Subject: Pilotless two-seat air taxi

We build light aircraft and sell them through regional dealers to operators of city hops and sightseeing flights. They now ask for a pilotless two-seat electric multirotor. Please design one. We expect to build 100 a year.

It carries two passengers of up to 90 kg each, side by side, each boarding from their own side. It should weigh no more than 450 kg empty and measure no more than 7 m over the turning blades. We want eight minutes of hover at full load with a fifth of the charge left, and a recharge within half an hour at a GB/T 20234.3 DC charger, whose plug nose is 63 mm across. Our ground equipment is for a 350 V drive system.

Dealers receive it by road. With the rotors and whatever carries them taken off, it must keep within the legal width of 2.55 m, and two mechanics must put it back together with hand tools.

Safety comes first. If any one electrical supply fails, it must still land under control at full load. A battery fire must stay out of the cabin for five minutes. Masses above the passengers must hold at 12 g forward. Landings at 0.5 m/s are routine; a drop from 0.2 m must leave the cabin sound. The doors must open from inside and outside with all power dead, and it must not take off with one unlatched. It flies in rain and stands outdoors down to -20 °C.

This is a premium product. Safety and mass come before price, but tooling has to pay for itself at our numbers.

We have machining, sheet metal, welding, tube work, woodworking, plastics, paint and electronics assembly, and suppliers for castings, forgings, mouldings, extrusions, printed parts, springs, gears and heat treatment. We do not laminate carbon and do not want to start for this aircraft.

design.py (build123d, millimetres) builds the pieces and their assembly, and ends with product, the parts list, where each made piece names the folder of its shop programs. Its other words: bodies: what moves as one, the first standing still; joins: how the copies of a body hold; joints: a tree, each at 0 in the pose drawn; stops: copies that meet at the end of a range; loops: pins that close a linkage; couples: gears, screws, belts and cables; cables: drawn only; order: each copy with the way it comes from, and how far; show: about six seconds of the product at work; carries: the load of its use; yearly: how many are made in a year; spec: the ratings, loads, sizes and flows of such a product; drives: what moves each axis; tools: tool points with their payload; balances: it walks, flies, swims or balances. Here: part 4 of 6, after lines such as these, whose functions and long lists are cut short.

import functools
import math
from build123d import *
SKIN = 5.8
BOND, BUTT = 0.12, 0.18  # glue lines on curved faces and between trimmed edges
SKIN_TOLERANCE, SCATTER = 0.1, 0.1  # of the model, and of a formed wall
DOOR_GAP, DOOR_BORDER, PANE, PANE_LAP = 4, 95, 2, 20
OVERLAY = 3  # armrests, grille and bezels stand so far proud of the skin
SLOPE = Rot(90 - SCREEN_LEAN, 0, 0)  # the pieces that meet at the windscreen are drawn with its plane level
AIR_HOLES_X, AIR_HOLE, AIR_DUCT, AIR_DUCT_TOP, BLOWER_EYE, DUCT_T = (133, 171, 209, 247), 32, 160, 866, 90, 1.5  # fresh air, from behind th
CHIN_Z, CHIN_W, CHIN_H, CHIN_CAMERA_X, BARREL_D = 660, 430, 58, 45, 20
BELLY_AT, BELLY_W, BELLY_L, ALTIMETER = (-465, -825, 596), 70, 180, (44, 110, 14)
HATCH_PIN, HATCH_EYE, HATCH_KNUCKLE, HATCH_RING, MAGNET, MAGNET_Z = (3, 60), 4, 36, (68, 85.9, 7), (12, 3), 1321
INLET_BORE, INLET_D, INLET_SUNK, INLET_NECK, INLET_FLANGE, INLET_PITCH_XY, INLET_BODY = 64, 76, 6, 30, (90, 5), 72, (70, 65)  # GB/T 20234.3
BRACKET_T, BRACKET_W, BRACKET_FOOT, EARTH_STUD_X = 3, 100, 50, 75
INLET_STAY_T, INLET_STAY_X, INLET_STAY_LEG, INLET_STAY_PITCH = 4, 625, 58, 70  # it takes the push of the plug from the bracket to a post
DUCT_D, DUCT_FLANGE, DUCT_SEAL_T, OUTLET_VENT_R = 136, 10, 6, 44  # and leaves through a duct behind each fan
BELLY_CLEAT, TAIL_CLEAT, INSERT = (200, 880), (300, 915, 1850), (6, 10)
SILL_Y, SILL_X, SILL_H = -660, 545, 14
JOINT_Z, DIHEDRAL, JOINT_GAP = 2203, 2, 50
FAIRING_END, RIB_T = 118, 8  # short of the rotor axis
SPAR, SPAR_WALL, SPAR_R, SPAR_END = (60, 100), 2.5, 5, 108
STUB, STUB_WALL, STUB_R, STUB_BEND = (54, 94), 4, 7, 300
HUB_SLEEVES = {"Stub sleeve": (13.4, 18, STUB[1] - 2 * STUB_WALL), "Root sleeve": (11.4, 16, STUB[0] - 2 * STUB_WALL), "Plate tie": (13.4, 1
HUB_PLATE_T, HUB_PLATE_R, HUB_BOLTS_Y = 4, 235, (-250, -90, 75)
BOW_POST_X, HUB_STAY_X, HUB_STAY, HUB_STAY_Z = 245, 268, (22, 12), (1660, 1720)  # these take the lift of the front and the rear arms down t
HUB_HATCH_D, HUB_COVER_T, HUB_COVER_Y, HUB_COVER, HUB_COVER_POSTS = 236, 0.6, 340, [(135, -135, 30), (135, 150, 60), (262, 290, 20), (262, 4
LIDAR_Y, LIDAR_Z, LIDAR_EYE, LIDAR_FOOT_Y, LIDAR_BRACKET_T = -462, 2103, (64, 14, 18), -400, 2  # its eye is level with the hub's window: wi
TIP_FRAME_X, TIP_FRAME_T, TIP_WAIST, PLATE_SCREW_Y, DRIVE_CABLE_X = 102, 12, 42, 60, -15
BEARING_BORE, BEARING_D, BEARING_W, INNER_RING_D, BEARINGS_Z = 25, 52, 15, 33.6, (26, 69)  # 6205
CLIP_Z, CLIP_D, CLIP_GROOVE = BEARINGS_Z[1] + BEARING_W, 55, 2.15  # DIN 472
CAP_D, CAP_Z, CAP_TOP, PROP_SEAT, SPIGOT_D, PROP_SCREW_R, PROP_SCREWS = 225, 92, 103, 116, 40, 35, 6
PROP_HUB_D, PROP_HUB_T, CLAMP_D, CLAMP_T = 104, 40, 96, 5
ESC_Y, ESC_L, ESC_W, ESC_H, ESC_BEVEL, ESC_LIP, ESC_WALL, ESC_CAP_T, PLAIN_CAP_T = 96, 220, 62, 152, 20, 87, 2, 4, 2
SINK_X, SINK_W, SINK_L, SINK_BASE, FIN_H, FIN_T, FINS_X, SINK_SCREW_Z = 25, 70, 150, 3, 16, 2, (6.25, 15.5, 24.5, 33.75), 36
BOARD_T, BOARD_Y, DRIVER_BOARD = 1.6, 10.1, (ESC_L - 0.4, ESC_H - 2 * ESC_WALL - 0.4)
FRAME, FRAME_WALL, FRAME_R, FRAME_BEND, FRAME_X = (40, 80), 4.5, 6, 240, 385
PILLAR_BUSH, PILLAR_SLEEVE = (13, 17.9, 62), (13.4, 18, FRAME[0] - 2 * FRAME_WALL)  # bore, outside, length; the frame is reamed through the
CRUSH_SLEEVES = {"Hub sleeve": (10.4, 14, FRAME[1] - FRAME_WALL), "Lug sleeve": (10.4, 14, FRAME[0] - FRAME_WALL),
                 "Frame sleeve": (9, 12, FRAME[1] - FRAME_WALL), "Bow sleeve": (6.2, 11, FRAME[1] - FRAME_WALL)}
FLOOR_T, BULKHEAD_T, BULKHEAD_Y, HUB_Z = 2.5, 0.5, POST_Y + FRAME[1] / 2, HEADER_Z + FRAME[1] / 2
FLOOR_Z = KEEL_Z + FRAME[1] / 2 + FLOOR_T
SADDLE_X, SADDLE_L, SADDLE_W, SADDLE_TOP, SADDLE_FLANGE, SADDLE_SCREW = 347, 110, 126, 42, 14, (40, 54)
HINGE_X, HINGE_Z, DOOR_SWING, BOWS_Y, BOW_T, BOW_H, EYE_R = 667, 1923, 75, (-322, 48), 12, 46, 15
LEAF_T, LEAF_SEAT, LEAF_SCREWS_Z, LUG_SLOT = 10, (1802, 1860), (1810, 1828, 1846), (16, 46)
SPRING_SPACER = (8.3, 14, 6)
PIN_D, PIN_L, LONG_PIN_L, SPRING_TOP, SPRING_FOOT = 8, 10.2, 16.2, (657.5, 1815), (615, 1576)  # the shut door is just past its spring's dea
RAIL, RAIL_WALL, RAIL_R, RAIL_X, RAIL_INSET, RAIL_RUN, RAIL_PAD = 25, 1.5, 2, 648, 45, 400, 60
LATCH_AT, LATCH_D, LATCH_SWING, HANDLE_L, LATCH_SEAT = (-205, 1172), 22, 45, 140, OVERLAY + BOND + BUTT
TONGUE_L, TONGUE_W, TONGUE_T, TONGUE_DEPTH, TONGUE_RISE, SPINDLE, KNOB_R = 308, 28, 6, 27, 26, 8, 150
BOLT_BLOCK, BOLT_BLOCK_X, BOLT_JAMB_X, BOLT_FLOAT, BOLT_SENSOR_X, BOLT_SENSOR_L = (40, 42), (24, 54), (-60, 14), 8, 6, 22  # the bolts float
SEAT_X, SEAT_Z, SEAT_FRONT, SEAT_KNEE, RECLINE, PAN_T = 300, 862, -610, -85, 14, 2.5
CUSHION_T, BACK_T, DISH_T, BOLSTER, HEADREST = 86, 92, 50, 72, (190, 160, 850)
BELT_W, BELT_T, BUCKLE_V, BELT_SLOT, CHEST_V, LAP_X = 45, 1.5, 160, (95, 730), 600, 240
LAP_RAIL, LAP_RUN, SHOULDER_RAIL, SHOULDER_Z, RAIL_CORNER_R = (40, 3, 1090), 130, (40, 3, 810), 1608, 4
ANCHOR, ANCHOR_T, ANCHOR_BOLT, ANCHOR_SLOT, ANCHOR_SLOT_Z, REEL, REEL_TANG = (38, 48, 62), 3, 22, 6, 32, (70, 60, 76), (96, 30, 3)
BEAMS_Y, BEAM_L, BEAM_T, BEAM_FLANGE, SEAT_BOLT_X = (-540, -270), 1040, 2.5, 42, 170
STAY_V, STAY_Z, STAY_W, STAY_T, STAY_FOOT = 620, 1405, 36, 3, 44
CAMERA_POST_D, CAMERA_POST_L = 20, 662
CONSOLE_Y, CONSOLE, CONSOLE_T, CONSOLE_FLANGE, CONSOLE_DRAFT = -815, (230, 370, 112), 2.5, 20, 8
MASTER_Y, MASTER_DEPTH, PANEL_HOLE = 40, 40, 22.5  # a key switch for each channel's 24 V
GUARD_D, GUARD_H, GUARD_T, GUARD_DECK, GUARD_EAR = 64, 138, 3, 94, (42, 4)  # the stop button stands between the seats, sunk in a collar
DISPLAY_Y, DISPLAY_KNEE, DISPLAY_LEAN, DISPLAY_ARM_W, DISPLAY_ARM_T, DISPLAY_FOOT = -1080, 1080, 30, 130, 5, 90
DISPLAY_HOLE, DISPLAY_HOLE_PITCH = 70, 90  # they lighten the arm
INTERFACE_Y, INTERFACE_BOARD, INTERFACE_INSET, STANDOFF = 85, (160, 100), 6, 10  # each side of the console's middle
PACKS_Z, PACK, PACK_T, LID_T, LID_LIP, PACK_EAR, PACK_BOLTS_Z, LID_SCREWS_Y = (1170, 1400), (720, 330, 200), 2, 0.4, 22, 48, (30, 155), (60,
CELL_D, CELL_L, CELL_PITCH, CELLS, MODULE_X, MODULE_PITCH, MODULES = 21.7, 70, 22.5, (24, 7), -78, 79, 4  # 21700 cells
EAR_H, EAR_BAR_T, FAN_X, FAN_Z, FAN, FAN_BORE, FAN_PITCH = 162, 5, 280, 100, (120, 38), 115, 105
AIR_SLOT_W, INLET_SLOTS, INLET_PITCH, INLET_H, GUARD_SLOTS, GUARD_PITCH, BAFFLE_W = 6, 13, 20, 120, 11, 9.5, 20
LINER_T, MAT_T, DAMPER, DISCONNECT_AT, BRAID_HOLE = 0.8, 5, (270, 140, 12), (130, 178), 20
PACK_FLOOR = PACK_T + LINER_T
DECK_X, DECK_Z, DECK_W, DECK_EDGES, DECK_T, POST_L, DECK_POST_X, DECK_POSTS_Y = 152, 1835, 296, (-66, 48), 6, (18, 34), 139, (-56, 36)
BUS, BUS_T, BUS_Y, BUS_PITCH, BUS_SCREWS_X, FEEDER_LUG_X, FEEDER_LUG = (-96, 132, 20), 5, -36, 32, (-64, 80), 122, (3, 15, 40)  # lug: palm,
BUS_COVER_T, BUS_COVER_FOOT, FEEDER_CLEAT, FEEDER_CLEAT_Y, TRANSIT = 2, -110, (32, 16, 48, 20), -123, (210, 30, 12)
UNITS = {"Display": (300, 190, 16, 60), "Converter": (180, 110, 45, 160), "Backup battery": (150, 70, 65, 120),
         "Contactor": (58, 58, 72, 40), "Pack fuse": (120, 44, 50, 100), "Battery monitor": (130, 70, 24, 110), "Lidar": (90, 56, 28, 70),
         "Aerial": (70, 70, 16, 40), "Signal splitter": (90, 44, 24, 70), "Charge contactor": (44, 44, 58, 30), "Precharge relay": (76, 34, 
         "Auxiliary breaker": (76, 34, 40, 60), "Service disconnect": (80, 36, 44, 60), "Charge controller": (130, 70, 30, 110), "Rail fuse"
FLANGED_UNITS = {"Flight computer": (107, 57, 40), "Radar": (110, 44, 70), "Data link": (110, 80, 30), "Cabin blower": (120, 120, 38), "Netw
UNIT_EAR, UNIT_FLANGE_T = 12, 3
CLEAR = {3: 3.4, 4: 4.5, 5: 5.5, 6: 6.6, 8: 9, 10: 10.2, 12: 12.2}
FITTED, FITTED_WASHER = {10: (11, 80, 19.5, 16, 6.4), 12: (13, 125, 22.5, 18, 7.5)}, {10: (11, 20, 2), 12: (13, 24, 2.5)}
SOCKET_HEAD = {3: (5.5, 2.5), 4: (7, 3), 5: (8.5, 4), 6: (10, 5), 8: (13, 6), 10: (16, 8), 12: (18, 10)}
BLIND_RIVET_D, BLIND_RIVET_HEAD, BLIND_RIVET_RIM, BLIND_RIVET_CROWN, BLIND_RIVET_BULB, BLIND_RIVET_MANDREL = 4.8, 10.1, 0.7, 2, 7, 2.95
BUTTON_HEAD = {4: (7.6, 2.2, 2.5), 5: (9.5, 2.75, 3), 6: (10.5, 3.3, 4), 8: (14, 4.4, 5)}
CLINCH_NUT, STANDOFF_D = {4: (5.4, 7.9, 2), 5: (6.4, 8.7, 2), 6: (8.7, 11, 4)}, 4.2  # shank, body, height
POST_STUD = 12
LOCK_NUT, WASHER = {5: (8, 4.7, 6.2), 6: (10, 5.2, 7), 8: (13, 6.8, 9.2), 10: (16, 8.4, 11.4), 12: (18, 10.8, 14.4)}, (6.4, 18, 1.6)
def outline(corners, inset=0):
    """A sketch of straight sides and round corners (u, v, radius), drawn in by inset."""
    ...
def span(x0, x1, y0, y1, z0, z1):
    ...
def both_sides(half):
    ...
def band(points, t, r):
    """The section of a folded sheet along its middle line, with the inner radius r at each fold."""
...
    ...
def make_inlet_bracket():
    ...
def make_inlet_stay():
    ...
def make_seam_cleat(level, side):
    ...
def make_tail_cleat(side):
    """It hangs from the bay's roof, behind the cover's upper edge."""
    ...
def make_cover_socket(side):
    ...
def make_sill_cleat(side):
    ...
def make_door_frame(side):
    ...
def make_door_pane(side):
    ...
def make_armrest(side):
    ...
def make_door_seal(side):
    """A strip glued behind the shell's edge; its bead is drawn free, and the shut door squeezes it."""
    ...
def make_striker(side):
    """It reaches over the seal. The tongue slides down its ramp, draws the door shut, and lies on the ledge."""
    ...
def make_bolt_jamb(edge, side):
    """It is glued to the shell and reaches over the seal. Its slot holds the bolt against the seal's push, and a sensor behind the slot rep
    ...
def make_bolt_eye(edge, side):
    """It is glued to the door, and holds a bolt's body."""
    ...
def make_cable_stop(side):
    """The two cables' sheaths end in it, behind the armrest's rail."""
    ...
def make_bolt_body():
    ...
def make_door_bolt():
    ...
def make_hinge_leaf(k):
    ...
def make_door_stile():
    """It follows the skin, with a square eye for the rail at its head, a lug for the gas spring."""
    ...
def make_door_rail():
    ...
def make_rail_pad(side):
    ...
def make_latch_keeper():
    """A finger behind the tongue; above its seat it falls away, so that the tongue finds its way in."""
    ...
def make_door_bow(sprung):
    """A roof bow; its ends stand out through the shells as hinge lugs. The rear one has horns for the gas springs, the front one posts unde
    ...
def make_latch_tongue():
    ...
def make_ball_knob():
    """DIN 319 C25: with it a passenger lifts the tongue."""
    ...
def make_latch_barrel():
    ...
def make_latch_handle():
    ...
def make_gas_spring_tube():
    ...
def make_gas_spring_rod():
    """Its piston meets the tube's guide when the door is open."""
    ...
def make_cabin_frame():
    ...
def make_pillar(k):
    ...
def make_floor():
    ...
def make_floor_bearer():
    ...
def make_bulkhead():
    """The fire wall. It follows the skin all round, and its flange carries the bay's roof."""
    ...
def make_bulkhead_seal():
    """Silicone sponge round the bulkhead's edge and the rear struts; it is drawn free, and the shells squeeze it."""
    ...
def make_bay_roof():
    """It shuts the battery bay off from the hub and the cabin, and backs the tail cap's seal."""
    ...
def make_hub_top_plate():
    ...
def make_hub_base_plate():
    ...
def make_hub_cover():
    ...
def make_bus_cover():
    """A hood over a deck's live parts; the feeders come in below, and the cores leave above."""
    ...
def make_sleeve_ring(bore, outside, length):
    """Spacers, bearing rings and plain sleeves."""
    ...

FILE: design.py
def make_harness():
    """Drawn in the plane of the seat's back: lap belt, buckle, shoulder straps with their chest strap, and the yoke to the reel."""
    (u, v), half, low = BELT_SLOT, BELT_W / 2, BUCKLE_V + 80
    local = lambda at: tuple((BACK_PLANE.location.inverse() * at).position)[1:]
    fork = Vector(0, v - BELT_T / 2, -12)
    to_reel = Vector(0, *local(REELS[0] * Pos(0, -REEL[1], 0))) - fork
    eye = lambda grow: span(-ANCHOR_T - grow, grow, -half, half, ANCHOR_SLOT_Z + ANCHOR_SLOT / 2 - grow, ANCHOR[1] + grow)
    sewn = eye(BELT_T) - eye(0)  # the loop in which each lap belt ends
    with BuildPart() as harness:
        with BuildSketch(Plane.XY.offset(DISH_T)):
            Polygon((u + half, v), (u - half, v), (2, low), (2 + BELT_W, low), align=None)
            mirror(about=Plane.YZ)
            with Locations((0, CHEST_V)):
                Rectangle(1.5 * u, half)
        extrude(amount=BELT_T)
        extrude(Plane.YZ * outline([(low + 2, DISH_T, 0), (low + 2, DISH_T + BELT_T, 0), (BUCKLE_V + 35, BACK_T + BELT_T, 0), (BUCKLE_V, BACK_T + BELT_T, 0), (BUCKLE_V, BACK_T, 0), (BUCKLE_V + 34, BACK_T, 0)]), BELT_W, both=True)
        with Locations((0, BUCKLE_V, BACK_T)):
            Box(2 * LAP_X, BELT_W, BELT_T, align=FOOT)
            Cylinder(36, 18, align=FOOT)
        with BuildSketch(Plane.XZ.offset(-v)):
            Polygon((u + half, DISH_T + BELT_T), (u - half, DISH_T + BELT_T), (u - half, fork.Z - 1), (u + half, fork.Z - 1), align=None)
            mirror(about=Plane.YZ)
        extrude(amount=BELT_T)
        yoke = both_sides([(half, to_reel.length, 0), (u + half, 6, 0), (u + half, 0, 0), (u - half, 0, 0), (2, to_reel.length - 30, 0)][::-1])
        extrude(Plane(fork, X, X.cross(to_reel)) * outline(yoke), BELT_T / 2, both=True)
        ends = [(*local(LAP_TOP * Pos(0, s * half, ANCHOR_SLOT_Z)), 0) for s in (-1, 1)]
        side = outline(ends + [(BUCKLE_V + s * BELT_W * 0.75, BACK_T + BELT_T, 0) for s in (1, -1)])
        for s in (1, -1):
            extrude(Plane.YZ.offset(s * LAP_X) * side, BELT_T / 2, both=True)
            add(BACK_PLANE.location.inverse() * LAP_TOP * Rot(0, 0, 90 - 90 * s) * Pos(LAP_X - BELT_T / 2, 0) * sewn)
    return harness.part


def make_belt_anchor():
    foot, height, width = ANCHOR
    with BuildPart() as anchor:
        extrude(Plane.XZ * band([(-foot, ANCHOR_T / 2), (-ANCHOR_T / 2, ANCHOR_T / 2), (-ANCHOR_T / 2, height)], ANCHOR_T, ANCHOR_T), width / 2, both=True)
        with BuildSketch(Plane.YZ):
            with Locations((0, ANCHOR_SLOT_Z)):
                SlotOverall(BELT_W + ANCHOR_SLOT, ANCHOR_SLOT)
        extrude(amount=-ANCHOR_T, mode=Mode.SUBTRACT)
        drill([Pos(-ANCHOR_BOLT, 0, ANCHOR_T)], CLEAR[8], ANCHOR_T + 1)
    return anchor.part


def make_belt_reel():
    """It sits square on the rail, so that the strap's pull doesn't twist it."""
    (width, depth, height), (pitch, tang, t) = REEL, REEL_TANG
    with BuildPart() as reel:
        add(span(-width / 2, width / 2, -depth, 0, -height / 2, height / 2))
        fillet(reel.edges().filter_by(Axis.X).group_by(Axis.Y)[0], 12)
        with BuildSketch(Plane.XZ):
            SlotCenterToCenter(pitch, tang)
        extrude(amount=t)
        drill(seen_from(REELS[0], REEL_BOLTS[:2]), CLEAR[8], t + 1)
    return reel.part


def belt_rail(side, wall, length):
    return extrude(Plane.YZ * box_section(side, side, wall, RAIL_CORNER_R), length / 2, both=True)

def make_lap_rail():
    middle = LAP_TOP * Pos(0, 0, -LAP_RAIL[0] / 2)
    with BuildPart() as rail:
        belt_rail(*LAP_RAIL)
        drill(seen_from(middle, ANCHOR_BOLTS + LAP_BOLTS), CLEAR[8], 2 * LAP_RAIL[0])
        drill(pair(FRAME_X, 0, LAP_RAIL[0] / 2), 15, 2 * LAP_RAIL[1])  # for the bolts' heads
    return rail.part


def make_shoulder_rail():
    with BuildPart() as rail:
        belt_rail(*SHOULDER_RAIL)
        drill(seen_from(SHOULDER_AT, SHOULDER_BOLTS + REEL_BOLTS), CLEAR[8], 2 * FRAME[1])
    return rail.part


def make_camera_post():
    with BuildPart() as post:
        Cylinder(CAMERA_POST_D / 2, CAMERA_POST_L, align=FOOT)
        tap([FLIP, Pos(0, 0, CAMERA_POST_L)], 6, 15)
    return post.part


def make_cabin_camera():
    with BuildPart() as camera:
        Box(72, 34, 50, align=FOOT)
        fillet(camera.edges().filter_by(Axis.Y), 8)
        Cylinder(3, 10, align=HEAD)
        with Locations(facing((14, -17, 30), -Y)):
            Cylinder(13, 8, align=FOOT)
    return camera.part


def console_form(inset):
    with BuildPart(mode=Mode.PRIVATE) as form:
        with BuildSketch():
            RectangleRounded(CONSOLE[0] - 2 * inset, CONSOLE[1] - 2 * inset, 50 - inset)
        extrude(amount=CONSOLE[2] - inset, taper=CONSOLE_DRAFT)
        fillet(form.edges().group_by(Axis.Z)[-1], 20 - inset)
    return form.part


def make_console():
    with BuildPart() as console:
        add(console_form(0))
        Box(CONSOLE[0] + 2 * CONSOLE_FLANGE, CONSOLE[1] + 2 * CONSOLE_FLANGE, CONSOLE_T, align=FOOT)
        add(console_form(CONSOLE_T), mode=Mode.SUBTRACT)
        drill(MASTER_AT, PANEL_HOLE, CONSOLE_T + 1)
        drill(CONSOLE_SCREWS, CLEAR[5], CONSOLE_T + 1)
    return console.part


def make_master_switch():
    """Drawn without its key, which the ground crew keeps."""
    with BuildPart() as switch:
        revolve(turned([(0, -MASTER_DEPTH), (22, -MASTER_DEPTH), (22, 0), (29.5, 0), (28, 6), (0, 6)]), Axis.Z)
        with Locations((0, 0, 6)):
            Box(9, 2, 10, mode=Mode.SUBTRACT)
    return switch.part


def make_button_guard():
    with BuildPart() as guard:
        with BuildSketch():
            SlotOverall(2 * GUARD_EAR[0] + 20, 30)
        extrude(amount=GUARD_EAR[1])
        Cylinder(GUARD_D / 2, GUARD_H, align=FOOT)
        fillet(guard.edges().group_by(Axis.Z)[-1], 2)
        drill([Pos(0, 0, GUARD_H)], GUARD_D - 2 * GUARD_T, GUARD_H - GUARD_DECK)
        drill([FLIP], GUARD_D - 2 * GUARD_T, GUARD_DECK - GUARD_T)
        drill([Pos(0, 0, GUARD_DECK)], PANEL_HOLE, GUARD_T + 1)
        drill(GUARD_SCREWS, CLEAR[5], GUARD_EAR[1] + 1)
    return guard.part


def make_display_arm():
    foot, top = FLOOR_Z + DISPLAY_ARM_T / 2, (DISPLAY_HEAD * Pos(0, -120)).position
    with BuildPart() as arm:
        extrude(Plane.YZ * band([(DISPLAY_Y - DISPLAY_FOOT, foot), (DISPLAY_Y, foot), (DISPLAY_Y, DISPLAY_KNEE), (top.Y, top.Z)], DISPLAY_ARM_T, 6), DISPLAY_ARM_W / 2, both=True)
        drill(DISPLAY_ARM_SCREWS, CLEAR[5], DISPLAY_ARM_T + 1)
        drill(unit_screws("Display", DISPLAY, DISPLAY_ARM_T), CLEAR[4], DISPLAY_ARM_T + 1)
        drill([facing((0, DISPLAY_Y + DISPLAY_ARM_T / 2, DISPLAY_KNEE - DISPLAY_HOLE_PITCH * (k + 0.7)), Y) for k in range(3)], DISPLAY_HOLE, DISPLAY_ARM_T + 1)
    return arm.part


def make_interface_board():
    with BuildPart() as board:
        Box(*INTERFACE_BOARD, BOARD_T, align=FOOT)
        drill(INTERFACE_SCREWS, 3.2, 2)
    return board.part


def make_stop_button_body():
    with BuildPart() as body:
        revolve(turned([(0, -40), (22, -40), (22, 0), (29.5, 0), (29.5, 11), (18.3, 11), (18.3, -2), (0, -2)]), Axis.Z)
    return body.part


def make_stop_button_head():
    with BuildPart() as head:
        revolve(turned([(0, 3), (18, 3), (18, 20), (40, 20), (40, 36), (0, 36)]), Axis.Z)
        fillet(head.edges().group_by(Axis.Z)[-1].filter_by(GeomType.CIRCLE), 9)
    return head.part


# ================================================================ battery packs and bought boxes
def inlet_slots(width):
    with BuildSketch(mode=Mode.PRIVATE) as sketch:
        with GridLocations(INLET_PITCH, 0, INLET_SLOTS, 1):
            SlotOverall(INLET_H, width, rotation=90)
    return sketch.sketch


def pack_openings():
    """What goes through both a pack's tray and its liner."""
    deep, guard = PACK_FLOOR + 1, [GUARD_PITCH * (k - GUARD_SLOTS // 2) for k in range(GUARD_SLOTS)]
    with BuildPart(mode=Mode.PRIVATE) as openings:
        extrude(Plane(DAMPER_AT) * inlet_slots(AIR_SLOT_W), -deep)
        with BuildSketch(Plane(FAN_AT)):
            for u in guard:
                with Locations((u, 0)):
                    SlotOverall(round(math.sqrt(FAN_BORE ** 2 - 4 * u * u)) - 4, AIR_SLOT_W, rotation=90)
        extrude(amount=-deep)
        for places, d in ((PACK_GLANDS, 25.5), (PACK_UNIT_SCREWS + DISCONNECT_SCREWS, CLEAR[4]), ([DISCONNECT], BRAID_HOLE)):
            with Locations(*places):
                Cylinder(d / 2, deep, align=HEAD)
    return openings.part


def make_pack_tray():
    x, y, z, t = PACK[0] / 2 - PACK_T / 2, PACK[1], PACK[2], PACK_T
    with BuildPart() as tray:
        extrude(Plane.XZ.offset(-3 * t) * band([(-x, z), (-x, t / 2), (x, t / 2), (x, z)], t, t), y - 6 * t, Y)
        extrude(Plane.YZ * band([(t / 2, z), (t / 2, t / 2), (y - t / 2, t / 2), (y - t / 2, z)], t, t), PACK[0] / 2 - 3 * t, both=True)
        for s in (1, -1):
            extrude(Plane.XY.offset(12) * band([(s * x, 12), (s * x, t / 2), (s * (PACK[0] / 2 + PACK_EAR), t / 2)], t, t), EAR_H, Z)
        add(pack_openings(), mode=Mode.SUBTRACT)
        drill(PACK_BOLTS, CLEAR[8], EAR_BAR_T + t + 1)
        drill(TRAY_NUT_HOLES, CLINCH_NUT[4][0], LID_T + t + 1)
    return tray.part


def make_pack_liner():
    """Mica sheet, folded into the tray; it also closes the tray's corners."""
    with BuildPart() as liner:
        for wall, mode in ((PACK_T, Mode.ADD), (PACK_FLOOR, Mode.SUBTRACT)):
            room = span(wall - PACK[0] / 2, PACK[0] / 2 - wall, wall, PACK[1] - wall, wall, PACK[2])
            add(room.fillet(2 * PACK_T + 0.5 - wall, room.edges().group_by(Axis.Z)[0] + room.edges().filter_by(Axis.Z)), mode=mode)
        add(pack_openings(), mode=Mode.SUBTRACT)
        drill(TRAY_NUT_HOLES, CLINCH_NUT[4][1] + 1, LID_T + PACK_FLOOR + 1)
    return liner.part


def make_fire_mat():
    with BuildPart() as mat:
        with Locations((0, PACK[1] / 2, PACK[2] + 2 * LID_T)):
            Box(PACK[0] - 2, PACK[1] - 2, MAT_T, align=FOOT)
    return mat.part


def make_fire_damper():
    with BuildPart() as damper:
        with BuildSketch():
            RectangleRounded(*DAMPER[:2], 3)
            add(inlet_slots(2 * AIR_SLOT_W), mode=Mode.SUBTRACT)
        extrude(amount=DAMPER[2])
    return damper.part


def make_ear_bar():
    """It clamps a pack's ear up to its fold."""
    with BuildPart() as bar:
        with BuildSketch(Plane.XZ.offset(-PACK_T)):
            with Locations((0, sum(PACK_BOLTS_Z) / 2)):
                RectangleRounded(2 * (FRAME_X - PACK[0] / 2 - 2 * PACK_T), EAR_H, 4)
        extrude(amount=-EAR_BAR_T)
        drill(seen_from(Pos(FRAME_X, 0, 0), PACK_BOLTS[:2]), CLEAR[8], EAR_BAR_T + 1)
    return bar.part


def make_baffle():
    """Foam between modules and lid sends the air past the cells; it is drawn squeezed by a third."""
    with BuildPart() as baffle:
        add(span(MODULE_X - BAFFLE_W / 2, MODULE_X + BAFFLE_W / 2, PACK_FLOOR + 1, PACK[1] - PACK_FLOOR - 1, PACK_FLOOR + CELLS[1] * CELL_PITCH, PACK[2] + LID_T))
    return baffle.part


def make_pack_fan():
    """Frame and impeller in one."""
    with BuildPart() as fan:
        with BuildSketch():
            RectangleRounded(FAN[0], FAN[0], 6)
            Circle(FAN_BORE / 2, mode=Mode.SUBTRACT)
            Circle(27)
        extrude(amount=FAN[1])
        with PolarLocations(FAN_BORE / 2 - 16, 5):
            add(Pos(0, 0, FAN[1] / 2) * Rot(35, 0, 0) * Solid.make_box(34, 40, 2, Plane((-17, -20, -1))))
        drill(FAN_SCREWS, 4.3, FAN[1] + 1)
    return fan.part


def make_pack_lid():
    x, z = PACK[0] / 2 + LID_T / 2, PACK[2] + LID_T / 2
    with BuildPart() as lid:
        extrude(Plane.XZ.offset(-1) * band([(-x, z - LID_LIP), (-x, z + LID_T), (x, z + LID_T), (x, z - LID_LIP)], LID_T, LID_T), PACK[1] - 1, Y)
        drill(LID_SCREWS, CLEAR[4], LID_T + 1)
    return lid.part


def make_cell_module():
    length, height = (n * CELL_PITCH for n in CELLS)
    with BuildPart() as module:
        with Locations((0, CELL_L / 2 - 1), (0, 1 - CELL_L / 2)):
            Box(length, 8, height, align=FOOT)
        with BuildSketch(Plane((0, 0, height / 2), X, Y)):
            Rectangle(length - 2 * CELL_PITCH + 4, height - 2 * CELL_PITCH + 4)
            with GridLocations(CELL_PITCH, CELL_PITCH, *CELLS):
                Circle(CELL_D / 2)
        extrude(amount=CELL_L / 2 - 4, both=True)
    return module.part


def make_unit(name):
    """A bought box: case, lid, the flight computer's sockets, and two threads in its base or two holes in its flange."""
    w, d, h, *pitch = (UNITS | FLANGED_UNITS)[name]
    with BuildPart() as unit:
        if name in ("Contactor", "Charge contactor", "Aerial", "Cabin blower"):
            Cylinder(w / 2, h, align=FOOT)
            fillet(unit.edges().group_by(Axis.Z)[-1], 5)
        else:
            Box(w, d, h - 3, align=FOOT)
            fillet(unit.edges().filter_by(Axis.Z), 4)
            with BuildSketch(Plane.XY.offset(h - 3)):
                RectangleRounded(w - 3, d - 3, 3)
            extrude(amount=3)
        if name == "Flight computer":
            with Locations(*[facing((w / 2, y, h / 2), X) for y in (-15, 0, 15)]):
                Cylinder(3.2, 9, align=FOOT)
            with Locations(facing((-w / 2, 0, h / 2), -X)):
                Cylinder(9, 10, align=FOOT)
        if name == "Lidar":
            with BuildSketch(Plane((0, -d / 2, LIDAR_EYE[2]), X, -Y)):
                RectangleRounded(*LIDAR_EYE[:2], 4)
            extrude(amount=1)
        if name == "Cabin blower":
            add(span(-w / 2, 0, 0, d / 2, UNIT_FLANGE_T, h - 3))
            drill([Pos(0, 0, h)], BLOWER_EYE - 10, h - 2 * UNIT_FLANGE_T)
            add(span(2 - w / 2, -2, 0, d, 2 * UNIT_FLANGE_T, h - 6), mode=Mode.SUBTRACT)
        if pitch:
            drill([at * FLIP for at in pair(pitch[0] / 2)], 4, 11)
        else:
            Box(w + 2 * UNIT_EAR, d + 2, UNIT_FLANGE_T, align=FOOT)
            drill(unit_ears(name), CLEAR[4], UNIT_FLANGE_T + 1)
    return unit.part


def make_barrel(d, length):
    """A camera or sensor in a plain round case."""
    with BuildPart() as barrel:
        Cylinder(d / 2, length, align=HEAD)
        chamfer(barrel.edges().filter_by(GeomType.CIRCLE), 0.5)
    return barrel.part


def make_altimeter():
    with BuildPart() as altimeter:
        Box(*ALTIMETER, align=FOOT)
    return altimeter.part


# ================================================================ fasteners
def make_cap_screw(d, length):
    head, key = SOCKET_HEAD[d]
    with BuildPart() as screw:
        revolve(turned([(0, -length), (d - 1, -length), (d, 0.5 - length), (d, 0), (head, 0), (head, 0.9 * d), (head - 0.2 * d, d), (0, d)]), Axis.Z)
        with BuildSketch(Plane.XY.offset(d)):
            RegularPolygon(key / 2, 6, major_radius=False)
        extrude(amount=-0.55 * d, mode=Mode.SUBTRACT)
    return screw.part


def make_fitted_bolt(d):
    shank, length, threaded, flats, head = FITTED[d]
    with BuildPart() as bolt:
        revolve(turned([(0, -length), (d - 1, -length), (d, 0.5 - length), (d, threaded - length), (shank, threaded - length + 0.5), (shank, 0), (0, 0)]), Axis.Z)
        with BuildSketch():
            RegularPolygon(flats / 2, 6, major_radius=False)
        extrude(amount=head)
    return bolt.part


def make_button_screw(d, length):
    head, height, key = BUTTON_HEAD[d]
    with BuildPart() as screw:
        revolve(turned([(0, -length), (d - 1, -length), (d, 0.5 - length), (d, 0), (head, 0), (head, 0.25 * height), (0.78 * head, 0.7 * height), (0.5 * head, height), (0, height)]), Axis.Z)
        with BuildSketch(Plane.XY.offset(height)):
            RegularPolygon(key / 2, 6, major_radius=False)
        extrude(amount=-0.6 * height, mode=Mode.SUBTRACT)
    return screw.part


def make_tapping_screw():
    with BuildPart() as screw:
        revolve(turned([(0, -19), (0.8, -19), (4.2, -15.6), (4.2, 0), (8, 0), (8, 2), (5.2, 3.5), (0, 3.5)]), Axis.Z)
        with Locations((0, 0, 3.5)):
            Box(4, 1, 3.6, mode=Mode.SUBTRACT)
            Box(1, 4, 3.6, mode=Mode.SUBTRACT)
    return screw.part


def make_shoulder_screw(length=PIN_L):
    with BuildPart() as screw:
        revolve(turned([(0, -11), (5, -11), (6, -10.5), (6, 0), (PIN_D - 0.02, 0), (PIN_D - 0.02, length), (13, length), (13, length + 5.5), (0, length + 5.5)]), Axis.Z)
        with BuildSketch(Plane.XY.offset(length + 5.5)):
            RegularPolygon(2, 6, major_radius=False)
        extrude(amount=-3.3, mode=Mode.SUBTRACT)
    return screw.part


def make_nut(d, flats, height, collar=0):
    with BuildPart() as nut:
        with BuildSketch():
            RegularPolygon(flats / 2, 6, major_radius=False)
        extrude(amount=height)
        if collar:
            Cylinder(0.44 * flats, collar, align=FOOT)
        Hole(d / 2)
    return nut.part


def make_clinch_nut(d):
    shank, body, height = CLINCH_NUT[d]
    with BuildPart() as nut:
        revolve(turned([(d, -0.9), (shank, -0.9), (shank, 0), (body, 0), (body, height), (d, height)]), Axis.Z)
    return nut.part


def make_post(length):
    """A hexagon standoff with a stud below and a thread above."""
    with BuildPart() as post:
        with BuildSketch():
            RegularPolygon(4, 6, major_radius=False)
        extrude(amount=length)
        Cylinder(2.5, POST_STUD, align=HEAD)
        drill([Pos(0, 0, length)], 5, POST_STUD)
    return post.part


def make_blind_rivet_body(grip):
    bore, back = BLIND_RIVET_MANDREL / 2, -grip
    with BuildPart() as body:
        with BuildSketch(Plane.XZ):
            with BuildLine():
                Polyline((BLIND_RIVET_HEAD / 2, BLIND_RIVET_RIM), (BLIND_RIVET_HEAD / 2, 0), (BLIND_RIVET_D / 2, 0), (BLIND_RIVET_D / 2, back))
                Spline((BLIND_RIVET_D / 2, back), (BLIND_RIVET_BULB / 2, back - 0.4 * BLIND_RIVET_D), (0.54 * BLIND_RIVET_D, back - BLIND_RIVET_D), tangents=((1, 0), (-0.2, -1)))
                Polyline((0.54 * BLIND_RIVET_D, back - BLIND_RIVET_D), (bore, back - BLIND_RIVET_D), (bore, BLIND_RIVET_CROWN))
                ThreePointArc((bore, BLIND_RIVET_CROWN), (0.32 * BLIND_RIVET_HEAD, BLIND_RIVET_RIM + 0.72 * (BLIND_RIVET_CROWN - BLIND_RIVET_RIM)), (BLIND_RIVET_HEAD / 2, BLIND_RIVET_RIM))
            make_face()
        revolve(axis=Axis.Z)
    return body.part


def make_blind_rivet_mandrel(grip):
    top, tail = 0.3 * BLIND_RIVET_CROWN, -grip - BLIND_RIVET_D
    with BuildPart() as mandrel:
        with Locations((0, 0, (top + tail) / 2)):
            Cylinder(BLIND_RIVET_MANDREL / 2, top - tail)
        with Locations((0, 0, tail - 0.2 * BLIND_RIVET_D)):
            Cylinder(0.46 * BLIND_RIVET_D, 0.4 * BLIND_RIVET_D)
        fillet(mandrel.edges().group_by(Axis.Z)[0], 0.25 * BLIND_RIVET_D)
    return mandrel.part


def make_insert():
    with BuildPart() as insert:
        Cylinder(INSERT[0] / 2, INSERT[1], align=HEAD)
        Hole(2.5)
    return insert.part


def make_dowel(d, length, edge):
    with BuildPart() as dowel:
        Cylinder(d / 2, length, align=FOOT)
        chamfer(dowel.edges().filter_by(GeomType.CIRCLE), edge)
    return dowel.part


# ================================================================ assembly
def behind(screws, grip):
    """The nuts of bolts that pass through a grip."""
    return within(screws, Pos(0, 0, -grip) * FLIP)


def on_both(x, y, z):
    """A flat piece that serves on both sides, turned round for starboard."""
    return [Pos(x, y, z), Pos(-x, y, z) * Rot(0, 0, 180)]


LATCHES, ARMREST_SCREWS = port_and_starboard([LATCH]), port_and_starboard([ARMREST_SCREW_AT])
ARMREST_GRIP = OVERLAY + SKIN + PANE + 2 * BOND + SCATTER
PLACES = {
    **{name: [HERE] for name in (
        "Port shell", "Starboard shell", "Battery cover", "Tail cap", "Tail seal", "Hub window", "Grille", "Chin bezel", "Altimeter pod", "Charge hatch", "Hatch hinge",
        "Lower pack duct", "Upper pack duct", "Air duct", "Floor", "Bulkhead", "Bulkhead seal", "Bay roof", "Hub top plate", "Hub base plate", "Hub cover", "Lidar bracket", "Inlet stay", "Display arm",
        *(f"{side} {name}" for side in ("Port", "Starboard") for name in (
            "hub cap", "hub collar", "lower cleat", "upper cleat", "belly cleat", "tail cleat", "sill cleat", "cover socket", "seam seal", "blister",
            "door frame", "door pane", "armrest", "door seal", "striker", "rail pad", "front jamb", "rear jamb", "front bolt eye", "rear bolt eye", "cable stop")))},
    "Windscreen": [SLOPE], "Windscreen frame": [SLOPE], "Altimeter": [Pos(*BELLY_AT)], "Belly aerial": [AERIAL_HOLE],
    "Landing camera": port_and_starboard([CHIN_CAMERA * Pos(0, 0, OVERLAY + 1)]), "Cleat screw": port_and_starboard(CLEAT_SCREWS),
    "Cover screw": port_and_starboard(COVER_SCREWS), "Cover insert": port_and_starboard(COVER_INSERTS), "Sill screw": port_and_starboard([SILL_SCREW]),
    "Bay vent": within(BAY_VENTS, Pos(0, 0, BUTT)), "Cabin vent": port_and_starboard(CABIN_VENTS), "Cover grip": GRIPS, "Duct seal": within(FANS, Pos(0, 0, FAN[1])),
    # charging port
    "Hatch ring": [HATCH_HOLE_AT * Pos(0, 0, -INLET_SUNK)], "Hatch pin": [HATCH_AXIS * facing((-HATCH_PIN[1] / 2, 0, 0), X)],
    "Cover magnet": [MAGNET_AT * Pos(0, 0, -MAGNET[1])], "Hatch magnet": [MAGNET_AT * Pos(0, 0, BUTT)], "Charge inlet": [HATCH_HOLE_AT], "Inlet bracket": [HATCH_HOLE_AT],
    "Inlet screw": within([HATCH_HOLE_AT], *INLET_SCREWS), "Inlet nut": behind(within([HATCH_HOLE_AT], *INLET_SCREWS), INLET_FLANGE[1] + BRACKET_T),
    "Bracket screw": within([HATCH_HOLE_AT], *BRACKET_SCREWS), "Bracket nut": behind(within([HATCH_HOLE_AT], *BRACKET_SCREWS), BRACKET_T + BULKHEAD_T + INLET_STAY_T),
    "Earth screw": [HATCH_HOLE_AT * EARTH_STUD], "Earth nut": behind([HATCH_HOLE_AT * EARTH_STUD], BRACKET_T),
    # doors
    "Front leaf": on_both(HINGE_X, LEAVES_Y[0], HINGE_Z), "Rear leaf": on_both(HINGE_X, LEAVES_Y[1], HINGE_Z), "Leaf screw": port_and_starboard(within(LEAF_SCREWS[0] + LEAF_SCREWS[1], Pos(0, 0, SCATTER))),
    "Door stile": on_both(0, STILE_Y, 0), "Door rail": [Plane.YZ.offset(s * (RAIL_X - RAIL / 2)).location for s in (1, -1)], "Stile screw": port_and_starboard(within(STILE_SCREWS, Pos(0, 0, SCATTER))),
    "Hinge pin": port_and_starboard([facing((HINGE_X, y - BOW_T / 2, HINGE_Z), -Y) for y in BOWS_Y]),
    "Horn pin": port_and_starboard([facing((SPRING_TOP[0], BOWS_Y[1] - BOW_T / 2, SPRING_TOP[1]), -Y)]),
    "Spring pin": port_and_starboard([facing((SPRING_FOOT[0], STILE_Y + LEAF_T / 2, SPRING_FOOT[1]), Y)]),
    "Spring spacer": port_and_starboard([facing((SPRING_FOOT[0], STILE_Y + LEAF_T / 2, SPRING_FOOT[1]), Y)]), "Door bolt body": BOLTS, "Door bolt": BOLTS, "Bolt sensor": port_and_starboard(BOLT_SENSORS),
    "Armrest screw": ARMREST_SCREWS, "Armrest washer": behind(ARMREST_SCREWS, ARMREST_GRIP), "Armrest nut": behind(ARMREST_SCREWS, ARMREST_GRIP + WASHER[2]),
    "Gas spring tube": port_and_starboard(SPRING_ENDS[:1]), "Gas spring rod": port_and_starboard(SPRING_ENDS[1:]),
    "Latch barrel": LATCHES, "Latch handle": LATCHES, "Latch nut": behind(LATCHES, SKIN + BOND + PANE),
    "Latch tongue": [at * Pos(0, 0, -TONGUE_DEPTH - TONGUE_T / 2) * turn for at, turn in zip(port_and_starboard([TONGUE]), (HERE, FLIP))],
    "Tongue screw": behind(LATCHES, TONGUE_DEPTH + TONGUE_T), "Latch sensor": port_and_starboard([LATCH_SENSOR]), "Latch keeper": on_both(*KEEPER_AT),
    "Keeper screw": port_and_starboard(KEEPER_SCREWS), "Inside knob": behind(port_and_starboard([KNOB_SCREW]), TONGUE_T), "Knob screw": port_and_starboard([KNOB_SCREW]),
    # cabin frame
    "Port pillar": PILLARS[:1], "Starboard pillar": PILLARS[1:], "Pillar bolt": PILLAR_BOLTS, "Pillar bush": behind(PILLAR_BOLTS, 0),
    "Pillar sleeve": behind(PILLAR_BOLTS, PILLAR_BUSH[2] + FRAME_WALL), "Pillar washer": behind(PILLAR_BOLTS, PILLAR_BUSH[2] + FRAME[0]),
    "Pillar nut": behind(PILLAR_BOLTS, PILLAR_BUSH[2] + FRAME[0] + FITTED_WASHER[12][2]),
    "Cabin frame": FRAMES, "Front bow": [Pos(0, BOWS_Y[0], 0)], "Rear bow": [Pos(0, BOWS_Y[1], 0)], "Bow screw": BOW_SCREWS,
    **{name: within([HERE, Pos(-2 * FRAME_X, 0, 0)], *within(mouths, Pos(0, 0, -CRUSH_SLEEVES[name][2]))) for name, mouths in SLEEVE_MOUTHS.items()},
    **{f"{name} rivet{part}": places for name, places in (("Floor", FLOOR_RIVETS), ("Bearer", within(BEARERS, *BEARER_RIVETS)), ("Roof", ROOF_RIVETS), ("Stay", INLET_STAY_RIVETS)) for part in ("", " mandrel")},
    "Floor bearer": BEARERS, "Floor grommet": FLOOR_LOOM_HOLES, "Bulkhead grommet": [BULKHEAD_LOOM_HOLE],
    "Floor nut": behind(within([CONSOLE_AT], *CONSOLE_SCREWS), CONSOLE_T + FLOOR_T) + behind(DISPLAY_ARM_SCREWS, DISPLAY_ARM_T + FLOOR_T),
    "Floor unit nut": behind(FLOOR_UNIT_SCREWS, UNIT_FLANGE_T + FLOOR_T), "Sill nut": behind(port_and_starboard([SILL_SCREW]), SILL_H + FLOOR_T),

    # skids
    **{f"{end} {name}": places for k, end in enumerate(("Front", "Rear")) for name, places in (
        ("arch", [ARCH_AT[k] * Plane.XZ.location]), ("elbow", ELBOWS[k]), ("port sleeve", [LEG_SLEEVES[k]]), ("starboard sleeve", [mirrored(LEG_SLEEVES[k])]), ("leg screw", LEG_SCREWS[k]),
        ("strut", within(STRUTS[k], Pos(0, 0, SADDLE_TOP))), ("skid lug", within([ARCH_AT[k]], *pair(SADDLE_X))), ("strut bolt", STRUT_BOLTS[k]))},
    "Runner": port_and_starboard([RUNNER_AT]), "Runner sleeve": port_and_starboard(RUNNER_SLEEVES), "Runner screw": port_and_starboard(within([RUNNER_AT], *RUNNER_SCREW_AT)),
    "Saddle": SADDLES, "Saddle cap": SADDLES, "Saddle screw": within(SADDLES, *SADDLE_SCREWS), "Lug bolt": LUG_BOLTS,
    # hub
    "Stub": within(JOINTS, Plane.XZ.location), "Stub bolt": PLATE_BOLTS, "Stub washer": behind(PLATE_BOLTS, HUB_TOP - HUB_Z),
    "Stub nut": behind(PLATE_BOLTS, HUB_TOP - HUB_Z + FITTED_WASHER[12][2]), "Stub insert": within(ROOTS, STUB_END), "Root socket": within(ROOTS, HERE, FLIP),
    **{name: within(mouths, Pos(0, 0, -down - HUB_SLEEVES[name][2])) for name, mouths, down in (
        ("Stub sleeve", within(JOINTS, *STUB_BOLT_AT), HUB_PLATE_T + STUB_WALL), ("Root sleeve", within(ROOTS, *ROOT_SLEEVE_AT), 0), ("Plate tie", PLATE_TIES, HUB_PLATE_T))},
    "Hub stay": on_both(0, HUB_STAY_Y, 0), "Hub stay bolt": HUB_STAY_BOLTS, "Hub stay nut": behind(HUB_STAY_BOLTS, HUB_STAY[1] + BULKHEAD_T + FRAME[1]), "Hub screw": HUB_SCREWS,
    "Hub bolt": HUB_BOLTS, "Hub nut": behind(HUB_BOLTS, FRAME[1] + HUB_PLATE_T),
    "Hub cover post": COVER_POSTS, "Hub cover nut": behind(COVER_POSTS, HUB_PLATE_T), "Hub cover screw": within(COVER_POSTS, Pos(0, 0, POST_L[1] + HUB_COVER_T)),
    "Lidar screw": unit_screws("Lidar", LIDAR, LIDAR_BRACKET_T), "Lidar foot screw": LIDAR_FOOT_SCREWS,
    "Lidar": LIDAR, "Signal splitter": SPLITTER, "Aerial": AERIALS, "Hub unit screw": HUB_UNIT_SCREWS, "Aerial screw": unit_screws("Aerial", AERIALS, HUB_PLATE_T),
    # arms
    **{f"{kind} {name}": within([ROOTS[k] for k in arms], *turns) for kind, arms in ARM_KINDS.items() for name, turns in (("spar", [HERE]), ("fairing", [HERE, FLIP]))},
    "Root cover": within(ROOTS, HERE, FLIP), "Root rib": within(ROOTS, Pos(JOINT_GAP / 2, 0, 0)), "Tip rib": within(TIPS, Pos(-FAIRING_END - RIB_T / 2, 0, 0)),
    "Root bolt": within(ROOTS, *ROOT_BOLT_AT), "Root washer": behind(within(ROOTS, *ROOT_BOLT_AT), SPAR[0]),
    "Root nut": behind(within(ROOTS, *ROOT_BOLT_AT), SPAR[0] + FITTED_WASHER[10][2]), "Spar collar": within(ROOTS, STUB_END),
    "Root plug": within(ROOTS, HERE, FLIP), "Root plug screw": within(within(ROOTS, HERE, FLIP), *ROOT_PLUG_SCREWS), "Tip frame": within(TIPS, *pair(TIP_FRAME_X)),
    "Frame peg": within(TIPS, *within(pair(TIP_FRAME_X), facing((0, TIP_WAIST, 0), Y))), "Motor plate": MOTORS, "Plate screw": within(MOTORS, *PLATE_SCREWS),
    "Port lamp": LAMPS[:1], "Starboard lamp": LAMPS[1:], "Lamp screw": within(LAMPS, *LAMP_SCREWS), "Spar grommet": within(TIPS, *SPAR_EXITS),
    "Root seal": ROOTS, "Spar plug": TIPS, "Stub shim": within(within(ROOTS, HERE, FLIP), STUB_END * Pos(0, 0, STUB[1] / 2)),
    "Cheek shim": within(within(ROOTS, HERE, FLIP), Plane((0, STUB[0] / 2, 0), X, Y).location),
    # motors
    "Stator carrier": MOTORS, "Lead bush": within(MOTORS, *LEAD_HOLES), "Stator": MOTORS, "Foot screw": within(MOTORS, *FOOT_SCREWS), "Circlip": within(MOTORS, Pos(0, 0, CLIP_Z)),
    "Bearing outer ring": within(MOTORS, *(Pos(0, 0, z) for z in BEARINGS_Z)), "Bearing inner ring": within(MOTORS, *(Pos(0, 0, z) for z in BEARINGS_Z)),
    "Outer spacer": within(MOTORS, Pos(0, 0, BEARINGS_Z[0] + BEARING_W)), "Inner spacer": within(MOTORS, Pos(0, 0, BEARINGS_Z[0] + BEARING_W)),
    "Magnet ring": ROTORS, "Ring screw": within(ROTORS, *RING_SCREWS), "Rotor cap": ROTORS, "Rotor shaft": ROTORS, "Shaft nut": within(ROTORS, Pos(0, 0, BEARINGS_Z[0])),
    "Upper propeller": within(ROTORS[::2], Pos(0, 0, PROP_SEAT + PROP_HUB_T / 2)), "Lower propeller": within(ROTORS[1::2], Pos(0, 0, PROP_SEAT + PROP_HUB_T / 2) * FLIP),
    "Clamp plate": within(ROTORS, Pos(0, 0, PROP_SEAT + PROP_HUB_T)), "Propeller screw": within(ROTORS, *circle_of(PROP_SCREW_R, PROP_SCREWS, PROP_SEAT + PROP_HUB_T + CLAMP_T)),
    # controllers
    "Controller case": ESCS, "Gland cap": within(ESCS, Pos(ESC_L / 2, 0, 0)), "Plain cap": within(ESCS, Pos(-ESC_L / 2, 0, 0) * Rot(0, 180, 0)), "Cap screw": within(ESCS, *ESC_CAP_SCREWS),
    "Phase gland": within(ESCS, *GLANDS), "Grommet": within(ESCS, facing((DRIVE_CABLE_X, 0, 0), -Y)), "Heat sink": within(ESCS, Pos(SINK_X, ESC_W, 0)), "Sink screw": within(ESCS, *SINK_SCREWS),
    "Power stage": ESCS, "Capacitor screw": within(ESCS, *BANK_SCREWS), "Driver board": within(ESCS, Pos(0, BOARD_Y, 0) * Rot(-90, 0, 0)), "Controller screw": within(ESCS, *ESC_SCREWS),
    # seats and cabin
    "Seat beam": [Pos(0, y, 0) for y in BEAMS_Y], "Beam grommet": [GUARD_AT], "Beam bolt": BEAM_BOLTS, "Beam nut": behind(BEAM_BOLTS, BEAM_T + FLOOR_T + FRAME[1]), "Seat pan": SEATS,
    "Seat bolt": within(SEATS, *SEAT_BOLTS), "Seat nut": behind(within(SEATS, *SEAT_BOLTS), PAN_T + BEAM_T), "Seat stay": pair(FRAME_X),
    "Post bolt": STAY_POST_BOLTS, "Post nut": behind(STAY_POST_BOLTS, BULKHEAD_T + FRAME[1] + STAY_T),
    "Stay bolt": [seat * at for seat, at in zip(SEATS, STAY_BOLTS)], "Stay nut": behind([seat * at for seat, at in zip(SEATS, STAY_BOLTS)], PAN_T + STAY_T),
    "Seat cushion": within(SEATS, Pos(0, 0, SEAT_Z)), "Back cushion": within(SEATS, BACK_PLANE.location), "Harness": within(SEATS, BACK_PLANE.location),
    "Lap rail": [LAP_TOP * Pos(0, 0, -LAP_RAIL[0] / 2)], "Lap bolt": LAP_BOLTS, "Lap nut": behind(LAP_BOLTS, LAP_RAIL[1] + FRAME[1]),
    "Belt anchor": ANCHORS, "Belt bolt": ANCHOR_BOLTS, "Belt nut": behind(ANCHOR_BOLTS, ANCHOR_T + LAP_RAIL[0]),
    "Shoulder rail": [SHOULDER_AT], "Shoulder bolt": SHOULDER_BOLTS, "Shoulder nut": behind(SHOULDER_BOLTS, BULKHEAD_T + FRAME[1] + SHOULDER_RAIL[0]),
    "Belt reel": REELS, "Reel bolt": REEL_BOLTS, "Reel nut": behind(REEL_BOLTS, REEL_TANG[2] + SHOULDER_RAIL[0]),
    "Camera post": [CAMERA_POST], "Post screw": behind([CAMERA_POST], FLOOR_T), "Cabin camera": [CAMERA_POST * Pos(0, 0, CAMERA_POST_L)],
    "Console": [CONSOLE_AT], "Console screw": within([CONSOLE_AT], *CONSOLE_SCREWS), "Stop button": [STOP_AT], "Stop button head": [STOP_AT], "Stop button nut": behind([STOP_AT], GUARD_T),
    "Button guard": [GUARD_AT], "Guard screw": within([GUARD_AT], *GUARD_SCREWS), "Guard nut": behind(within([GUARD_AT], *GUARD_SCREWS), GUARD_EAR[1] + BEAM_T),
    "Interface board": INTERFACES, "Board screw": within(INTERFACES, *INTERFACE_SCREWS), "Board standoff": within(within(INTERFACES, Pos(0, 0, -STANDOFF - BOARD_T)), *INTERFACE_SCREWS),
    "Display": DISPLAY, "Display screw": unit_screws("Display", DISPLAY, DISPLAY_ARM_T), "Display arm screw": DISPLAY_ARM_SCREWS,
    **ON_FLOOR, "Floor unit screw": FLOOR_UNIT_SCREWS, **ON_BULKHEAD, "Bulkhead unit screw": BULKHEAD_UNIT_SCREWS,
    "Master switch": within([CONSOLE_AT], *MASTER_AT), "Master switch nut": behind(within([CONSOLE_AT], *MASTER_AT), CONSOLE_T),
    # bus decks
    "Bus deck": DECKS, "Bus cover": DECKS, "Bus bar": within(DECKS, *BARS), "Bar screw": within(DECKS, *within(BARS, *BAR_SCREWS)), "Drive fuse": within(DECKS, *FUSES),
    "Fuse screw": within(DECKS, *within(BARS, *FUSE_SCREWS)), "Feeder lug": within(DECKS, *FEEDER_LUGS), "Terminal screw": within(DECKS, *within(FEEDER_LUGS, Pos(0, 0, FEEDER_LUG[0]))),
    "Terminal nut": behind(within(DECKS, *FEEDER_LUGS), BUS_T), "Feeder cleat": FEEDER_CLEATS, "Feeder cleat screw": FEEDER_CLEAT_SCREWS, "Cable transit": TRANSITS,
    "Short post": within(DECKS, *within(DECK_POSTS, Pos(0, 0, -DECK_T - POST_L[0]))), "Deck nut": behind(within(DECKS, *DECK_POSTS), DECK_T + POST_L[0] + BULKHEAD_T),
    "Long post": within(DECKS, *DECK_POSTS), "Deck screw": within(DECKS, *within(DECK_POSTS, Pos(0, 0, POST_L[1] + BUS_COVER_T))),
    # battery packs
    "Pack liner": PACKS, "Fire mat": PACKS, "Fire damper": within(PACKS, DAMPER_AT), "Service disconnect": within(PACKS, DISCONNECT), "Disconnect screw": within(PACKS, *DISCONNECT_SCREWS),
    "Pack tray": PACKS, "Pack lid": PACKS, "Lid screw": within(PACKS, *LID_SCREWS), "Pack bolt": within(PACKS, *PACK_BOLTS),
    "Pack nut": behind(within(PACKS, *PACK_BOLTS), EAR_BAR_T + PACK_T + BULKHEAD_T + FRAME[1]), "Pack gland": within(PACKS, *PACK_GLANDS), "Gland nut": behind(within(PACKS, *PACK_GLANDS), PACK_FLOOR),
    "Ear bar": within(PACKS, *pair(FRAME_X)), "Baffle": PACKS, "Pack fan": FANS, "Fan screw": within(FANS, *FAN_SCREWS),
    "Tray nut": within(PACKS, *behind(LID_SCREWS, LID_T + PACK_T), *behind(within([FAN_AT], *FAN_SCREWS), FAN[1] + PACK_T)),
    "Cell module": within(PACKS, *(Pos(MODULE_X, PACK[1] / 2 + (k - (MODULES - 1) / 2) * MODULE_PITCH, PACK_FLOOR) for k in range(MODULES))),
    **{name: within(PACKS, *places) for name, places in IN_PACK.items()}, "Pack unit screw": within(PACKS, *PACK_UNIT_SCREWS),
}


def placed(name, piece):
    return [place * piece for place in PLACES[name]]


if __name__ == "__main__":
    assembly = Compound(children=[
        *placed("Port shell", make_port_shell()),  # Port shell
        *placed("Starboard shell", make_starboard_shell()),  # Starboard shell
        *placed("Battery cover", make_battery_cover()),  # Battery cover
        *placed("Tail cap", make_tail_cap()),  # Tail cap
        *placed("Tail seal", make_tail_seal()),  # Tail seal
        *placed("Hub window", make_hub_window()),  # Hub window
        *placed("Grille", make_grille()),  # Grille
        *placed("Chin bezel", make_chin_bezel()),  # Chin bezel
        *placed("Altimeter pod", make_altimeter_pod()),  # Altimeter pod
        *placed("Charge hatch", make_charge_hatch()),  # Charge hatch
        *placed("Hatch hinge", make_hatch_hinge()),  # Hatch hinge
        *placed("Lower pack duct", make_pack_duct(0)),  # Lower pack duct
        *placed("Upper pack duct", make_pack_duct(1)),  # Upper pack duct
        *placed("Air duct", make_air_duct()),  # Air duct
        *placed("Floor", make_floor()),  # Floor
        *placed("Bulkhead", make_bulkhead()),  # Bulkhead
        *placed("Bulkhead seal", make_bulkhead_seal()),  # Bulkhead seal
        *placed("Bay roof", make_bay_roof()),  # Bay roof
        *placed("Hub top plate", make_hub_top_plate()),  # Hub top plate
        *placed("Hub base plate", make_hub_base_plate()),  # Hub base plate
        *placed("Hub cover", make_hub_cover()),  # Hub cover
        *placed("Hub cover post", make_post(POST_L[1])),  # Hub cover post
        *placed("Hub cover nut", make_nut(5, *LOCK_NUT[5])),  # Hub cover nut
        *placed("Hub cover screw", make_button_screw(5, 10)),  # Hub cover screw
        *placed("Bus cover", make_bus_cover()),  # Bus cover
        *placed("Display arm", make_display_arm()),  # Display arm
        *placed("Port hub cap", make_hub_cap(1)),  # Port hub cap
        *placed("Port hub collar", make_hub_collar(1)),  # Port hub collar
        *placed("Port lower cleat", make_seam_cleat(0, 1)),  # Port lower cleat
        *placed("Port upper cleat", make_seam_cleat(1, 1)),  # Port upper cleat
        *placed("Port belly cleat", make_seam_cleat(2, 1)),  # Port belly cleat
        *placed("Port tail cleat", make_tail_cleat(1)),  # Port tail cleat
        *placed("Port cover socket", make_cover_socket(1)),  # Port cover socket
        *placed("Port seam seal", make_seam_seal(1)),  # Port seam seal
        *placed("Port blister", make_blister(1)),  # Port blister
        *placed("Port sill cleat", make_sill_cleat(1)),  # Port sill cleat
        *placed("Port door frame", make_door_frame(1)),  # Port door frame
        *placed("Port door pane", make_door_pane(1)),  # Port door pane
        *placed("Port armrest", make_armrest(1)),  # Port armrest
        *placed("Port door seal", make_door_seal(1)),  # Port door seal
        *placed("Port striker", make_striker(1)),  # Port striker
        *placed("Port rail pad", make_rail_pad(1)),  # Port rail pad
        *placed("Port front jamb", make_bolt_jamb("front", 1)),  # Port front jamb
        *placed("Port front bolt eye", make_bolt_eye("front", 1)),  # Port front bolt eye
        *placed("Port rear jamb", make_bolt_jamb("rear", 1)),  # Port rear jamb
        *placed("Port rear bolt eye", make_bolt_eye("rear", 1)),  # Port rear bolt eye
        *placed("Port cable stop", make_cable_stop(1)),  # Port cable stop
        *placed("Starboard hub cap", make_hub_cap(-1)),  # Starboard hub cap
        *placed("Starboard hub collar", make_hub_collar(-1)),  # Starboard hub collar
        *placed("Starboard lower cleat", make_seam_cleat(0, -1)),  # Starboard lower cleat
        *placed("Starboard upper cleat", make_seam_cleat(1, -1)),  # Starboard upper cleat
        *placed("Starboard belly cleat", make_seam_cleat(2, -1)),  # Starboard belly cleat
        *placed("Starboard tail cleat", make_tail_cleat(-1)),  # Starboard tail cleat
        *placed("Starboard cover socket", make_cover_socket(-1)),  # Starboard cover socket
        *placed("Starboard seam seal", make_seam_seal(-1)),  # Starboard seam seal
        *placed("Starboard blister", make_blister(-1)),  # Starboard blister
        *placed("Starboard sill cleat", make_sill_cleat(-1)),  # Starboard sill cleat
        *placed("Starboard door frame", make_door_frame(-1)),  # Starboard door frame
        *placed("Starboard door pane", make_door_pane(-1)),  # Starboard door pane
        *placed("Starboard armrest", make_armrest(-1)),  # Starboard armrest
        *placed("Starboard door seal", make_door_seal(-1)),  # Starboard door seal
        *placed("Starboard striker", make_striker(-1)),  # Starboard striker
        *placed("Starboard rail pad", make_rail_pad(-1)),  # Starboard rail pad
        *placed("Starboard front jamb", make_bolt_jamb("front", -1)),  # Starboard front jamb
        *placed("Starboard front bolt eye", make_bolt_eye("front", -1)),  # Starboard front bolt eye
        *placed("Starboard rear jamb", make_bolt_jamb("rear", -1)),  # Starboard rear jamb
        *placed("Starboard rear bolt eye", make_bolt_eye("rear", -1)),  # Starboard rear bolt eye
        *placed("Starboard cable stop", make_cable_stop(-1)),  # Starboard cable stop
        *placed("Windscreen", make_windscreen()),  # Windscreen
        *placed("Windscreen frame", make_windscreen_frame()),  # Windscreen frame
        *placed("Altimeter", make_altimeter()),  # Altimeter
        *placed("Belly aerial", make_belly_aerial()),  # Belly aerial
        *placed("Hatch ring", make_sleeve_ring(*HATCH_RING)),  # Hatch ring
        *placed("Hatch pin", make_dowel(*HATCH_PIN, 0.3)),  # Hatch pin
        *placed("Cover magnet", make_dowel(*MAGNET, 0.2)),  # Cover magnet
        *placed("Hatch magnet", make_dowel(*MAGNET, 0.2)),  # Hatch magnet
        *placed("Charge inlet", make_charge_inlet()),  # Charge inlet
        *placed("Inlet bracket", make_inlet_bracket()),  # Inlet bracket
        *placed("Inlet screw", make_button_screw(5, 16)),  # Inlet screw
        *placed("Inlet nut", make_nut(5, *LOCK_NUT[5])),  # Inlet nut
        *placed("Bracket screw", make_button_screw(5, 16)),  # Bracket screw
        *placed("Bracket nut", make_nut(5, *LOCK_NUT[5])),  # Bracket nut
        *placed("Earth screw", make_button_screw(6, 16)),  # Earth screw
        *placed("Earth nut", make_nut(6, *LOCK_NUT[6])),  # Earth nut
        *placed("Inlet stay", make_inlet_stay()),  # Inlet stay
        *placed("Stay rivet", make_blind_rivet_body(INLET_STAY_T + FRAME_WALL)),  # Stay rivet
        *placed("Stay rivet mandrel", make_blind_rivet_mandrel(INLET_STAY_T + FRAME_WALL)),  # Stay rivet mandrel
        *placed("Landing camera", make_barrel(BARREL_D - 0.2, 36)),  # Landing camera
        *placed("Cleat screw", make_tapping_screw()),  # Cleat screw
        *placed("Cover screw", make_button_screw(5, 12)),  # Cover screw
        *placed("Cover insert", make_insert()),  # Cover insert
        *placed("Cover grip", make_cover_grip()),  # Cover grip
        *placed("Bay vent", make_vent_plug()),  # Bay vent
        *placed("Cabin vent", make_vent_plug()),  # Cabin vent
        *placed("Duct seal", make_sleeve_ring(FAN_BORE, DUCT_D, DUCT_SEAL_T)),  # Duct seal
        *placed("Sill screw", make_cap_screw(5, 25)),  # Sill screw
        *placed("Front leaf", make_hinge_leaf(0)),  # Front leaf
        *placed("Rear leaf", make_hinge_leaf(1)),  # Rear leaf
        *placed("Leaf screw", make_button_screw(5, 20)),  # Leaf screw
        *placed("Door stile", make_door_stile()),  # Door stile
        *placed("Door rail", make_door_rail()),  # Door rail
        *placed("Stile screw", make_button_screw(5, 16)),  # Stile screw
        *placed("Hinge pin", make_shoulder_screw()),  # Hinge pin
        *placed("Horn pin", make_shoulder_screw()),  # Horn pin
        *placed("Spring pin", make_shoulder_screw(LONG_PIN_L)),  # Spring pin
        *placed("Spring spacer", make_sleeve_ring(*SPRING_SPACER)),  # Spring spacer
        *placed("Gas spring tube", make_gas_spring_tube()),  # Gas spring tube
        *placed("Gas spring rod", make_gas_spring_rod()),  # Gas spring rod
        *placed("Latch barrel", make_latch_barrel()),  # Latch barrel
        *placed("Latch handle", make_latch_handle()),  # Latch handle

        *placed("Latch nut", make_nut(LATCH_D, 27, 3)),  # Latch nut
        *placed("Latch tongue", make_latch_tongue()),  # Latch tongue
        *placed("Tongue screw", make_button_screw(5, 12)),  # Tongue screw
        *placed("Latch sensor", make_barrel(8, 30)),  # Latch sensor
        *placed("Latch keeper", make_latch_keeper()),  # Latch keeper
        *placed("Keeper screw", make_cap_screw(6, 20)),  # Keeper screw
        *placed("Inside knob", make_ball_knob()),  # Inside knob
        *placed("Knob screw", make_button_screw(6, 16)),  # Knob screw
        *placed("Door bolt body", make_bolt_body()),  # Door bolt body
        *placed("Door bolt", make_door_bolt()),  # Door bolt
        *placed("Bolt sensor", make_barrel(8, BOLT_SENSOR_L)),  # Bolt sensor
        *placed("Armrest screw", make_button_screw(6, 25)),  # Armrest screw
        *placed("Armrest washer", make_sleeve_ring(*WASHER)),  # Armrest washer
        *placed("Armrest nut", make_nut(6, *LOCK_NUT[6])),  # Armrest nut
        *placed("Cabin frame", make_cabin_frame()),  # Cabin frame
        *placed("Port pillar", make_pillar(0)),  # Port pillar
        *placed("Starboard pillar", make_pillar(1)),  # Starboard pillar
        *placed("Pillar bush", make_sleeve_ring(*PILLAR_BUSH)),  # Pillar bush
        *placed("Pillar sleeve", make_sleeve_ring(*PILLAR_SLEEVE)),  # Pillar sleeve
        *placed("Pillar bolt", make_fitted_bolt(12)),  # Pillar bolt
        *placed("Pillar washer", make_sleeve_ring(*FITTED_WASHER[12])),  # Pillar washer
        *placed("Pillar nut", make_nut(12, *LOCK_NUT[12])),  # Pillar nut
        *placed("Front bow", make_door_bow(False)),  # Front bow
        *placed("Rear bow", make_door_bow(True)),  # Rear bow
        *placed("Bow screw", make_cap_screw(6, 100)),  # Bow screw
        *placed("Hub sleeve", make_sleeve_ring(*CRUSH_SLEEVES["Hub sleeve"])),  # Hub sleeve
        *placed("Lug sleeve", make_sleeve_ring(*CRUSH_SLEEVES["Lug sleeve"])),  # Lug sleeve
        *placed("Bow sleeve", make_sleeve_ring(*CRUSH_SLEEVES["Bow sleeve"])),  # Bow sleeve
        *placed("Frame sleeve", make_sleeve_ring(*CRUSH_SLEEVES["Frame sleeve"])),  # Frame sleeve
        *placed("Floor rivet", make_blind_rivet_body(FLOOR_T + FRAME_WALL)),  # Floor rivet
        *placed("Floor rivet mandrel", make_blind_rivet_mandrel(FLOOR_T + FRAME_WALL)),  # Floor rivet mandrel
        *placed("Floor bearer", make_floor_bearer()),  # Floor bearer
